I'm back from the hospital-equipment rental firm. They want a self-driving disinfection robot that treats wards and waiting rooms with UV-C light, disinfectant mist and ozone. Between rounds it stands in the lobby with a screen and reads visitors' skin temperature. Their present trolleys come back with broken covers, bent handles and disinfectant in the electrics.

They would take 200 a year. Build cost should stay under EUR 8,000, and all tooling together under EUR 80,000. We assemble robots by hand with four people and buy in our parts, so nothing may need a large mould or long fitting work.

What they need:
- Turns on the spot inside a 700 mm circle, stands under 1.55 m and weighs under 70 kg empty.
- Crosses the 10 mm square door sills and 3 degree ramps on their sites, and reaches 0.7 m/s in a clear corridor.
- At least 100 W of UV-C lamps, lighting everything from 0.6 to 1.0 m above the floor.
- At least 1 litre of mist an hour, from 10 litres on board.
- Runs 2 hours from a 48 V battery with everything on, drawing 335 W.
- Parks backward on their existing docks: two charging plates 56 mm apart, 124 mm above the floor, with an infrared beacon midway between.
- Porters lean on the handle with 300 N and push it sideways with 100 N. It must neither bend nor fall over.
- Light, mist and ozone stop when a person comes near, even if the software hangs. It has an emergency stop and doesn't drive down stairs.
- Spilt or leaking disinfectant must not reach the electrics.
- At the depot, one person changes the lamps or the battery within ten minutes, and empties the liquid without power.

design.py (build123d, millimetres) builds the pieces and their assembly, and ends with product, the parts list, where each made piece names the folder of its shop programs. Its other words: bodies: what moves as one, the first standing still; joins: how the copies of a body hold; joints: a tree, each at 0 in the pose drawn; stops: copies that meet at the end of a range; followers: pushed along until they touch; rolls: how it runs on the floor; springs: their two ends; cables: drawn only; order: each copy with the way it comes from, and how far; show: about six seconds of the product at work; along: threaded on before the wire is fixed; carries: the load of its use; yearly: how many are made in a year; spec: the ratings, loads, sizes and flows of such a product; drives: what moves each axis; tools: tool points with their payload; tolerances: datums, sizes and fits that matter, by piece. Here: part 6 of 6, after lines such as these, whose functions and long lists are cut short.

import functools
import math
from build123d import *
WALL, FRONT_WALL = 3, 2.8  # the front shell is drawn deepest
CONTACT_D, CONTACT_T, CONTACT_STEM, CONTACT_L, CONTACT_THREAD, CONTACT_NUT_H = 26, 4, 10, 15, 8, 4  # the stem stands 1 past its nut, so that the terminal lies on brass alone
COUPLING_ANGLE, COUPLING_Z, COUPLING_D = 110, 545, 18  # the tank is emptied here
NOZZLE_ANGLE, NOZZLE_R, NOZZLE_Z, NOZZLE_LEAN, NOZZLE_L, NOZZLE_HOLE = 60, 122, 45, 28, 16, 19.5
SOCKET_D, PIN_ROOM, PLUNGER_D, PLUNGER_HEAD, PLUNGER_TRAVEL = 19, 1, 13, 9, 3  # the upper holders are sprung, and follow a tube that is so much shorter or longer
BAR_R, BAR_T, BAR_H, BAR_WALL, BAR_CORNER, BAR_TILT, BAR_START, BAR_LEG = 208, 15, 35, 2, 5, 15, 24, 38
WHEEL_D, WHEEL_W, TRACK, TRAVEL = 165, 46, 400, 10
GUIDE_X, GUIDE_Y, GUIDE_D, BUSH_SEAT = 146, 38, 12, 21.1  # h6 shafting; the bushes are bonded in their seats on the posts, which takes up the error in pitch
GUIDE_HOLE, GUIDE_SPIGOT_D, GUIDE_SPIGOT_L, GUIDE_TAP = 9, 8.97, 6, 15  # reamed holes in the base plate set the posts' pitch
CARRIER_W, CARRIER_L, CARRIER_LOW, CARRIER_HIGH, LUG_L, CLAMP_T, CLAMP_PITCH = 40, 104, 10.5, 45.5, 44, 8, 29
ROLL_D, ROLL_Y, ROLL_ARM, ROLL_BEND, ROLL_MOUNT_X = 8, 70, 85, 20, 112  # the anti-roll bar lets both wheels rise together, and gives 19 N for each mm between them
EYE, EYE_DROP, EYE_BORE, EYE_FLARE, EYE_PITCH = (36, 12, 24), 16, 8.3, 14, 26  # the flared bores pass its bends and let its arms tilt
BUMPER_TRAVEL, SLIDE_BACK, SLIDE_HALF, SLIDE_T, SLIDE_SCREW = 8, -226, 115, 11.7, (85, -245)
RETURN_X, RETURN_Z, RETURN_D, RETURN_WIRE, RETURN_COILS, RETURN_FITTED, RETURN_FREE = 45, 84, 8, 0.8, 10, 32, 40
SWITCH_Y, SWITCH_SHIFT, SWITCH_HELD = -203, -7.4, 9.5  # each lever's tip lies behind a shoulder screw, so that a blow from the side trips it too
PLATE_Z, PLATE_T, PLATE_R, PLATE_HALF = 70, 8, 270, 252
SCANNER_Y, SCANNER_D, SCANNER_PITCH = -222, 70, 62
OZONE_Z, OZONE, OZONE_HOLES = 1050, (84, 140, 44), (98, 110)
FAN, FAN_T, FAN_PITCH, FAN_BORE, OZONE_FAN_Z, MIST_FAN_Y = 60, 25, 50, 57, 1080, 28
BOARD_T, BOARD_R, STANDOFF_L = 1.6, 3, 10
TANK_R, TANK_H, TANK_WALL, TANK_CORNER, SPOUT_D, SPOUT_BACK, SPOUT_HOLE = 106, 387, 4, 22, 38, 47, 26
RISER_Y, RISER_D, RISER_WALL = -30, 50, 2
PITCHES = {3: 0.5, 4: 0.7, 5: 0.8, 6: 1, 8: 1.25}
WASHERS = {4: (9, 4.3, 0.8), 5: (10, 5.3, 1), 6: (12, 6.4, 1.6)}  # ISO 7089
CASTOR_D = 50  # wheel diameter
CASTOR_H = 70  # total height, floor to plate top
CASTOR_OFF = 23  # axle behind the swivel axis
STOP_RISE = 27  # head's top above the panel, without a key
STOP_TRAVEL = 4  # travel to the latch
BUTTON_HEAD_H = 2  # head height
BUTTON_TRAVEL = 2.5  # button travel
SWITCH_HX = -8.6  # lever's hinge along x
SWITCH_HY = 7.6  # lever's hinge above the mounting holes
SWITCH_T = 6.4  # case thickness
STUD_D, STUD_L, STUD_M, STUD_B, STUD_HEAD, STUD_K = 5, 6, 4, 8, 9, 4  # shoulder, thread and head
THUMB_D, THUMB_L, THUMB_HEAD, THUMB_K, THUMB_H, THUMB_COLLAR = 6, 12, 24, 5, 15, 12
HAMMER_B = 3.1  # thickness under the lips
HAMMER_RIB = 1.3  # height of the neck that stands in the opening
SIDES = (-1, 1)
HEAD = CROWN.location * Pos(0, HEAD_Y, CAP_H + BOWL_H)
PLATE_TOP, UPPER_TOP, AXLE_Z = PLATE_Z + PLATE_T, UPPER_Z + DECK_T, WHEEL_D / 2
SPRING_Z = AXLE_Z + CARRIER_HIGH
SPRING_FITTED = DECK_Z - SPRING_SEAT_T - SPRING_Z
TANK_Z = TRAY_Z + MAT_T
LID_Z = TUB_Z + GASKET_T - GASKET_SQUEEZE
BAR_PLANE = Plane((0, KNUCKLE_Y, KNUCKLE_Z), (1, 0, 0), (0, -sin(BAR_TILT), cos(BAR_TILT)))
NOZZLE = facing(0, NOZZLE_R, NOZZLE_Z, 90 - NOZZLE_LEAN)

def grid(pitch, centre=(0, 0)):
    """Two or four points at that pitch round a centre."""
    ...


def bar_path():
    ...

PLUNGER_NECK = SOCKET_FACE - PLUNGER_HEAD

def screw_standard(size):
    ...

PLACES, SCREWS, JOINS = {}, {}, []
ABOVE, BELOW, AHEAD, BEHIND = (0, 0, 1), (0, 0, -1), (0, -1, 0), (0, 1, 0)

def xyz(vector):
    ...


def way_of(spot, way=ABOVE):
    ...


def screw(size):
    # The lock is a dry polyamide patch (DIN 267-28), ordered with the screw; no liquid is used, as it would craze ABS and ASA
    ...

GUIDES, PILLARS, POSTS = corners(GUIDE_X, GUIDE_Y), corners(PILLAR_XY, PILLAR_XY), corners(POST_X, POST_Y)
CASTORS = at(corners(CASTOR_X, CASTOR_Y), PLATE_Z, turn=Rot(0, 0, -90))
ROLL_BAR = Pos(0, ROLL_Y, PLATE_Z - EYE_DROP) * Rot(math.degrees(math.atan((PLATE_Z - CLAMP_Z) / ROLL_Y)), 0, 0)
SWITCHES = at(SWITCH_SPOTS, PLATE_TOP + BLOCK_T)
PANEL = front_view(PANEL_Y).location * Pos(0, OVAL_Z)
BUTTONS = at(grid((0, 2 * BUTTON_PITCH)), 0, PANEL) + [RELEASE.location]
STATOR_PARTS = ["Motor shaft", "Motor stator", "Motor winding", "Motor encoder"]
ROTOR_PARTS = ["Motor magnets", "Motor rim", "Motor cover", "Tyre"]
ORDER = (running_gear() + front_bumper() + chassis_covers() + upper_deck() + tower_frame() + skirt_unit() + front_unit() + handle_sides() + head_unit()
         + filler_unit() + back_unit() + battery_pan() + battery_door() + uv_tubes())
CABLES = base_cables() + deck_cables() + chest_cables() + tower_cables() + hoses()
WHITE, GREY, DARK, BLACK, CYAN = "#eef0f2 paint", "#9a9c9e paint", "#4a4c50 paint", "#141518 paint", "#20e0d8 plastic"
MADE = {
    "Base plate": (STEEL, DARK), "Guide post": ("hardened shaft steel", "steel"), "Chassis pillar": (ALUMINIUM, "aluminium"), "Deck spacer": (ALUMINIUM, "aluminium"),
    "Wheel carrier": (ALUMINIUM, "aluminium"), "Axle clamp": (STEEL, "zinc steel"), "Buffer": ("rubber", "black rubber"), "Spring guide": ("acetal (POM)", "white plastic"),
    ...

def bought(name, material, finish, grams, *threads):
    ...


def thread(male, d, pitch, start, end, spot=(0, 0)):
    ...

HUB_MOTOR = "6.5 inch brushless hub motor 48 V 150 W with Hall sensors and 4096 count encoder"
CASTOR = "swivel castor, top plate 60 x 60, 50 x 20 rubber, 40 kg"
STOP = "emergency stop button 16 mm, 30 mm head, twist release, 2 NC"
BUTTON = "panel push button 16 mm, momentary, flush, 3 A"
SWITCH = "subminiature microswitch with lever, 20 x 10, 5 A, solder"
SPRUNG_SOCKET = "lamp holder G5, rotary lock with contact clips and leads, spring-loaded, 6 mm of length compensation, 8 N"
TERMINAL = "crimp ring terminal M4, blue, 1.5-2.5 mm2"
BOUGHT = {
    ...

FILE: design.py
    "Motor rim": bought(HUB_MOTOR, "aluminium A380", BLACK, 540), "Motor cover": bought(HUB_MOTOR, "aluminium A380", BLACK, 170), "Tyre": bought(HUB_MOTOR, "rubber", "black rubber", 420),
    "Bearing inner ring": bought(HUB_MOTOR, "bearing steel 100Cr6", "steel", 14), "Bearing outer ring": bought(HUB_MOTOR, "bearing steel 100Cr6", "steel", 31),
    "Castor plate": bought(CASTOR, "zinc steel", "zinc steel", 86), "Castor fork": bought(CASTOR, "zinc steel", "zinc steel", 93), "Castor wheel": bought(CASTOR, "rubber", "grey", 33),
    "Stop body": bought(STOP, "pa6", "black plastic", 5, thread(True, 16, 1, -9.5, -0.5)), "Stop head": bought(STOP, "pa6", "red plastic", 6),
    "Stop nut": bought(STOP, "pa6", "grey plastic", 1.5, thread(False, 16, 1, -5.9, -2)), "Stop contacts": bought(STOP, "pa6", "grey plastic", 5),
    "Button body": bought(BUTTON, "stainless steel 304", "stainless steel", 13.7, thread(True, 16, 1, 0, -15)), "Button cap": bought(BUTTON, "stainless steel 304", "stainless steel", 2.3),
    "Button nut": bought(BUTTON, "nickel brass", "nickel", 2.4, thread(False, 16, 1, -2, -5)),
    "Switch case": bought(SWITCH, "pbt", "black plastic", 1.3), "Switch lever": bought(SWITCH, "stainless steel 301", "stainless steel", 0.15), "Switch terminals": bought(SWITCH, "brass", "silver-plated", 0.28),
    "Guide bush": bought("linear ball bush 12 x 21 x 57, long, 657 N", "bearing steel", "ground steel", 80),
    "Shoulder screw": bought("shoulder screw 8 x 12, M6, ISO 7379, 12.9", "alloy steel 42CrMo4", "blackened steel", 11.9, thread(True, 6, 1, -2.6, -11)),
    "Pan stud": bought("shoulder screw 5 x 6, M4, 12.9", "alloy steel 42CrMo4", "blackened steel", 3.4, thread(True, STUD_M, 0.7, 0, -STUD_B)),
    "Thumb screw": bought("knurled thumb screw M6 x 12, with collar, head 24 x 15", "mild steel", "zinc steel", 28, thread(True, THUMB_D, 1, 0, -THUMB_L)),
    "Contact nut": bought("lock nut M10 x 1, brass", "nickel brass", "nickel", 3, thread(False, CONTACT_STEM, 1, 0, CONTACT_NUT_H)),
    "Ring terminal": bought(TERMINAL, "copper, tinned", "tin", 0.74), "Terminal sleeve": bought(TERMINAL, "pvc", "blue plastic", 0.09), "Terminal screw M4x8": {"bought": "ISO7380 M4x8"},
    "Spring washer M4": bought("spring lock washer M4, DIN 127 B, 4.1 x 7.6 x 0.9", "spring steel", "zinc steel", 0.19),
    **{f"Hammer nut M{d}": bought(f"hammer nut with leaf spring for profile 20, slot 6, M{d}, steel", "mild steel", "zinc steel", 1, thread(False, d, PITCHES[d], HAMMER_RIB, -HAMMER_B)) for d in (4, 5)},
    "Battery": bought("lithium battery pack 48 V 20 Ah with BMS protection, thermistor and switch input, in an aluminium case 250 x 130 x 84", "aluminium", "blue paint", 7500),
    "Motor driver": bought("dual hub motor servo driver 48 V, 15 A a channel, 30 A peak, CAN, with a dynamic brake that shorts the phases when its supply is cut, and a contact input that releases it", "aluminium", BLACK, 450),
    "Computer": bought("fanless navigation computer 12 V 20 W with inertial sensor, CAN, Wi-Fi and audio amplifier", "aluminium", DARK, 750),
    "Converter 12 V": bought("DC-DC converter 48 V to 12 V 10 A", "aluminium", "aluminium", 280), "Converter 24 V": bought("DC-DC converter 48 V to 24 V 15 A", "aluminium", "aluminium", 300),
    "Ballast": bought("electronic ballast 24 V for two 30 W UV-C tubes", "aluminium", "white paint", 160),
    "Presence sensor": bought("thermopile array presence sensor 12 V 0.3 W, 32 x 24, 110 degrees, 5 m, for a 12 mm hole, with a contact that is closed while it sees no warm body", "aluminium", "black plastic", 5),
    "Drop sensor": bought("infrared drop sensor 12 V 0.2 W, narrow beam, 20 to 300 mm", "ABS", "black plastic", 6),
    "Pump": bought("peristaltic pump 24 V 5 W, 100 mL/min", "PA6", "blue plastic", 190), "Ozone unit": bought("corona ozone generator 24 V 20 W with its high-voltage supply", "stainless steel 304", "stainless steel", 380,
                         *[thread(False, 4, 0.7, *ends, spot) for spot in grid((FAN_PITCH, FAN_PITCH), (0, OZONE_FAN_Z - OZONE_Z)) for ends in ((0, 8), (OZONE[2], OZONE[2] - 8))]),
    "Fan": bought("fan 60 x 60 x 25, 24 V 2 W, potted, IP68", "PBT-GF30", "black plastic", 60),
    "Scanner": bought("2D laser scanner 12 V 3 W, 25 m", "PC", "black plastic", 190, *[thread(False, 3, 0.5, 0, -6, spot) for spot in grid((SCANNER_PITCH, SCANNER_PITCH))]),
    "Sonar": bought("ultrasonic range sensor 12 V 0.2 W, RS485, for a 16 mm hole", "ABS", "#55585e plastic", 8),
    "Depth camera": bought("USB depth camera 5 V 2 W", "aluminium", "black plastic", 35, *[thread(False, 3, 0.5, 0, 5, spot) for spot in grid((44, 0))]),
    "Fill light": bought("infrared lamp 12 V 1 W for a 10 mm hole", "aluminium", "aluminium", 5), "Chest camera": bought("USB thermal and colour camera module 5 V 2 W", "aluminium", "black plastic", 80),
    "Display": bought("9 inch touch display 12 V 6 W", "glass", "#0c1c3c plastic", 380), "Speaker": bought("flat neodymium loudspeaker 50 mm, 8 ohm 5 W", "steel", "black", 45),
    "Visor light": bought("cyan LED light strip 12 V 2 W, 5 x 2 x 275", "PVC", CYAN, 5), "Ear light": bought("cyan LED light strip 12 V 1.5 W, 5 x 2 x 220", "PVC", CYAN, 4),
    "Panel light": bought("cyan LED light strip 12 V 2 W, 4 x 2 x 360", "PVC", CYAN, 5), "Floor light": bought("cyan LED light strip 12 V 5 W, 4 x 4 x 720", "PVC", CYAN, 15),
    "UV tube": bought("UV-C lamp tube 690 x 15, G5, 30 W, ozone-free", "glass", "#c8fffa plastic", 70),
    "Lamp socket": bought("lamp holder G5, rotary lock with contact clips and leads", "PBT-GF30", "white plastic", 5),
    "Sprung socket": bought(SPRUNG_SOCKET, "PBT-GF30", "white plastic", 4), "Socket plunger": bought(SPRUNG_SOCKET, "PBT-GF30", "white plastic", 4),
    "Feed fitting": bought("bulkhead fitting M10 x 1 for 6 mm hose", "PP", "white plastic", 3, thread(True, 10, 1, 0, -11)),
    "Overflow pipe": bought("bulkhead fitting M10 x 1 with stand pipe and weep hole for 6 mm hose", "PP", "white plastic", 4, thread(True, 10, 1, 0, -11)),
    "Fitting nut": bought("lock nut M10 x 1, PP", "PP", "white plastic", 0.4, thread(False, 10, 1, 0, 5)), "Return fitting": bought("push-in tank fitting for 6 mm hose", "PP", "white plastic", 3),
    "Suction lance": bought("suction lance 380 long for 6 mm hose", "PP", "white plastic", 14), "Level probe": bought("capacitive level probe 370 long, 12 V 0.2 W", "PP", "black plastic", 35),
    "Tank grommet": bought("top-hat tank grommet for a 10 mm stem in a 14 mm hole", "rubber FKM", "black rubber", 1.5),
    "Mist module": bought("ultrasonic mist module 1.7 MHz, 24 V 22 W, 300 mL/h, with dry-run protection", "stainless steel 316", "stainless steel", 55, thread(True, 25, 1.5, 0, -12)),
    "Module nut": bought("lock nut M25 x 1.5, PA6", "PA6", "grey plastic", 3, thread(False, 25, 1.5, 0, 7)),
    "Filler plug": bought("vented tank plug for a 50 mm hole", "rubber EPDM", "grey rubber", 26), "Grommet": bought("rubber grommet for a 34 mm hole in 3 mm sheet", "rubber", "black rubber", 4),
    "Filler hose": bought("filler hose 38 x 46, 52 long", "rubber EPDM", "black rubber", 33), "Hose clip": bought("worm drive hose clip DIN 3017, 32 to 50, 9 wide", "stainless steel 316", "stainless steel", 19),
    "Collar seal": bought("self-adhesive closed-cell silicone sponge edge seal 4.5 x 4, 1300 long", "foam", "grey foam", 8), "Shelf weir": bought("self-adhesive closed-cell silicone sponge strip 8 x 8, 194 long", "foam", "red foam", 3),
    "Hatch seal": bought("self-adhesive closed-cell silicone sponge strip 4 x 3, 610 long", "foam", "red foam", 2),
    "Filler seal": bought("self-adhesive closed-cell silicone sponge strip 4 x 3, 320 long", "foam", "red foam", 1),
    "Drain coupling": bought("self-sealing panel coupling M18 x 1, elbow, for 6 mm hose", "PP", "white plastic", 8, thread(True, COUPLING_D, 1, -WALL, 8)),
    "Coupling nut": bought("lock nut M18 x 1, PP", "PP", "white plastic", 0.8, thread(False, COUPLING_D, 1, 0, 5)),
    "Filter mat": bought("fine filter foam mat 116 x 70 x 8", "foam", "black foam", 2), "Duct seal": bought("self-adhesive silicone sponge ring 60 x 50 x 3", "foam", "red foam", 0.7),
    "Dock receiver": bought("infrared dock beacon sensor 12 V 0.1 W, for a 10 mm hole", "PC", "black plastic", 3), "Bolt cap": bought("domed cover cap for a 13 mm hole", "LDPE", "#d5d7d9 plastic", 1),
    **{name: {"bought": f"ORING {size}", "material": "rubber FKM"} for name, size in (("Neck seal", "42x2.5"), ("Module seal", "29x2"), ("Fitting seal", "12x2"))},
    "Insert M4": {"bought": "INSERT M4x6"}, "Insert M5": {"bought": "INSERT M5x6"}, "Clinch nut M4": {"bought": "CLINCH M4"}, "Clinch nut M6": {"bought": "CLINCH M6"},
    "Board stand-off": {"bought": f"STANDOFF M3x{STANDOFF_L}"}, **{f"Washer M{d}": {"bought": f"ISO7089 M{d}"} for d in WASHERS},
    "Wide washer M5": bought("black wide washer ISO 7093 for M5", "steel", "blackened steel", 1.5),
    "Thick washer M6": bought("washer DIN 7349 for M6", "steel", "zinc steel", 4.6), "Board rest": bought("self-adhesive circuit board support, 7 high", "PA6", "white plastic", 0.4),
    "Hex screw M6x12, thread lock": {"bought": "ISO4017 M6x12"}, **{name: {"bought": f"{screw_standard(size)} {size}"} for name, size in SCREWS.items()}}
BOUGHT[screw("M4x35")]["material"] = "stainless steel 316"  # they end in the mist
PLANNED = {"Charging contact": {"threads": [thread(True, CONTACT_STEM, 1, -CONTACT_L, CONTACT_THREAD - CONTACT_L), thread(False, 4, 0.7, -CONTACT_L, 7 - CONTACT_L)]}}


def named(name, *numbers):
    return [f"{name}-{n}" for n in numbers or range(1, len(PLACES[name]) + 1)]


def standing(name, test):
    return [copy for copy, spot in zip(named(name), PLACES[name]) if test(spot.position)]


def joint(name, kind, on, spot, point, axis, **more):
    return {"name": name, "type": kind, "on": on, "moves": name, "at": xyz((spot * Pos(point)).position), "axis": way_of(spot, axis), **more}


BODIES, JOINTS, STOPS, SPRINGS, FOLLOWERS, DRIVES = {"frame": ["Base plate-1"]}, [], [], [], [], []

for n, (side, hand) in enumerate(zip(SIDES, ("right", "left")), 1):
    slide, wheel, switch = f"{hand} suspension", f"{hand} wheel", f"{hand} bumper switch"
    BODIES[slide] = [copy for name in STATOR_PARTS + ["Bearing inner ring", "Wheel carrier", "Guide bush", "Axle clamp", screw("M6x20")] for copy in standing(name, lambda p: p.X * side > 0)]
    BODIES[slide] += [copy for name in ("Bar eye", screw("M4x30")) for copy in standing(name, lambda p: p.X * side > GUIDE_X - EYE_PITCH)]
    BODIES[wheel] = [copy for name in ROTOR_PARTS + ["Bearing outer ring"] for copy in standing(name, lambda p: p.X * side > 0)]
    BODIES[switch] = named("Switch lever", n)
    JOINTS += [joint(slide, "slide", "frame", Pos(side * GUIDE_X, 0, AXLE_Z), (0, 0, 0), ABOVE, range=[-TRAVEL, TRAVEL]),
               joint(wheel, "hinge", slide, Pos(side * TRACK / 2, 0, AXLE_Z), (0, 0, 0), (1, 0, 0)),
               joint(switch, "hinge", "frame", SWITCHES[n - 1], (SWITCH_HX, SWITCH_HY, SWITCH_T / 2), BELOW, range=[-SWITCH_HELD, 1])]
    STOPS += [{"joint": slide, "at": TRAVEL, "between": [f"Guide bush-{2 * n - 1}", f"Buffer-{2 * n + 3}"]}, {"joint": slide, "at": -TRAVEL, "between": [f"Guide bush-{2 * n - 1}", f"Buffer-{2 * n - 1}"]}]
    SPRINGS += [{"copy": f"Suspension spring-{2 * n - 1 + k}", "from": [slide, [side * GUIDE_X, s * GUIDE_Y, SPRING_Z]], "to": ["frame", [side * GUIDE_X, s * GUIDE_Y, SPRING_Z + SPRING_FITTED]]} for k, s in enumerate(SIDES)]
    SPRINGS += [{"copy": f"Bumper spring-{n}", "from": ["bumper", [side * RETURN_X, SLIDE_BACK - 14, RETURN_Z]], "to": ["frame", [side * RETURN_X, SLIDE_BACK - 14 + RETURN_FITTED, RETURN_Z]]}]
    FOLLOWERS += [{"joint": switch, "between": [f"Switch lever-{n}", "Bumper slide-1"], "toward": -1}]
    DRIVES += [{"joint": wheel, "by": [f"Motor stator-{n}", f"Motor magnets-{n}"], "rated": 5, "peak": 12, "speed": 560, "brake": False}]
SPRINGS += [{"copy": "Anti-roll bar-1", "from": ["right suspension", xyz((ROLL_BAR * Pos(-GUIDE_X, -ROLL_Y)).position)], "to": ["left suspension", xyz((ROLL_BAR * Pos(GUIDE_X, -ROLL_Y)).position)]}]
for n, castor in enumerate(CASTORS, 1):
    BODIES[f"castor swivel {n}"], BODIES[f"castor wheel {n}"] = named("Castor fork", n), named("Castor wheel", n)
    JOINTS += [joint(f"castor swivel {n}", "hinge", "frame", castor, (0, 0, 0), ABOVE),
               joint(f"castor wheel {n}", "hinge", f"castor swivel {n}", castor, (-CASTOR_OFF, 0, CASTOR_D / 2 - CASTOR_H), BEHIND)]
for n, name in enumerate(("reset button", "power button", "release button"), 1):
    BODIES[name] = named("Button cap", n)
    JOINTS += [joint(name, "slide", "frame", BUTTONS[n - 1], (0, 0, BUTTON_HEAD_H), BELOW, range=[0, BUTTON_TRAVEL])]
for n, spot in enumerate(PLACES["Socket plunger"], 1):  # the tube holds it half way in
    BODIES[f"lamp holder {n}"] = named("Socket plunger", n)
    JOINTS += [joint(f"lamp holder {n}", "slide", "frame", spot, (0, 0, PLUNGER_NECK), BELOW, range=[0, PLUNGER_TRAVEL])]
BODIES["stop button"] = ["Stop head-1"]
BODIES["bumper"] = ["Bumper-1", "Bumper slide-1", "Insert M5-1", "Wide washer M5-1", *named(screw("M5x12"), 1), "Floor light-1", *standing("Sonar", lambda p: p.Y < 0)]
JOINTS += [joint("stop button", "slide", "frame", PANEL, (0, 0, STOP_RISE), BELOW, range=[0, STOP_TRAVEL]),  # it latches in, and a twist lets it out
           joint("bumper", "slide", "frame", Pos(0, SLIDE_SCREW[1], RETURN_Z), (0, 0, 0), BEHIND, range=[0, BUMPER_TRAVEL])]  # a blow off the middle also swings it about one shoulder screw
STOPS += [{"joint": "bumper", "at": end, "between": ["Bumper slide-1", "Shoulder screw-1"]} for end in (0, BUMPER_TRAVEL)]

product = {
    "name": "UV disinfection mobile robot",
    "yearly": 200,
    "pieces": {**{name: {"folder": name.lower().replace(" ", "_").replace("-", "_"), "material": material, "finish": finish, **PLANNED.get(name, {})} for name, (material, finish) in MADE.items()}, **BOUGHT},
    "bodies": BODIES,
    "joins": JOINS,
    "joints": JOINTS,
    "stops": STOPS,
    "springs": SPRINGS,
    "followers": FOLLOWERS,
    "drives": DRIVES,
    "rolls": {"along": list(AHEAD), "wheels": [["right wheel", "Tyre-1"], ["left wheel", "Tyre-2"], *[[f"castor wheel {n}", f"Castor wheel-{n}"] for n in range(1, 5)]]},
    "cables": CABLES,
    "order": ORDER,
    "show": [{"move": {"power button": BUTTON_TRAVEL}, "seconds": 0.3}, {"move": {"power button": 0}, "seconds": 0.3}, {"light": True, "seconds": 0.6},
             {"move": {"roll": 900}, "seconds": 2.5}, {"move": {"bumper": BUMPER_TRAVEL}, "seconds": 0.3}, {"move": {"bumper": 0, "roll": 500}, "seconds": 1.5},
             {"move": {"stop button": STOP_TRAVEL}, "seconds": 0.4}],
    "tools": [{"on": "Tank-1", "at": [0, 0, TANK_Z + TANK_H / 2], "payload_kg": 10}],  # it has no tool: the payload is 10 litres of disinfectant
    "carries": [{"on": ["Tank-1"], "newtons": 120}],
    "tolerances": {name: {"general": "ISO 2768-mK", "features": [{"at": [x, y, z], "d": d, "size": "H7", "position": zone} for x, y in spots]} for name, d, spots, z, zone in (
        ("Base plate", GUIDE_HOLE, GUIDES, PLATE_T / 2, 0.09), ("Wheel carrier", BUSH_SEAT, grid((0, 2 * GUIDE_Y)), (CARRIER_LOW + CARRIER_HIGH) / 2, 0.04))},
    "spec": {"size": [None, None, 1400], "grams": 63000,
             "volts": 48, "watts": 335, "run_hours": 2,  # with lamps, mist and ozone all on
             "loads": [{"on": "Handle bar-1", "newtons": 300, "way": list(BELOW), "at": xyz(BAR_PLANE.from_local_coords(bar_path() @ 0.5 + Vector(0, 0, BAR_H / 2)))}],
             # the air carries the mist
             "flows": [{"of": "air", "bar": 0.001, "in": [0, RISER_Y, LID_Z + 10], "out": xyz((HEAD * Rot(0, 0, side * NOZZLE_ANGLE) * NOZZLE.offset(NOZZLE_L - 3).location).position), "bore": 12} for side in SIDES]},
}
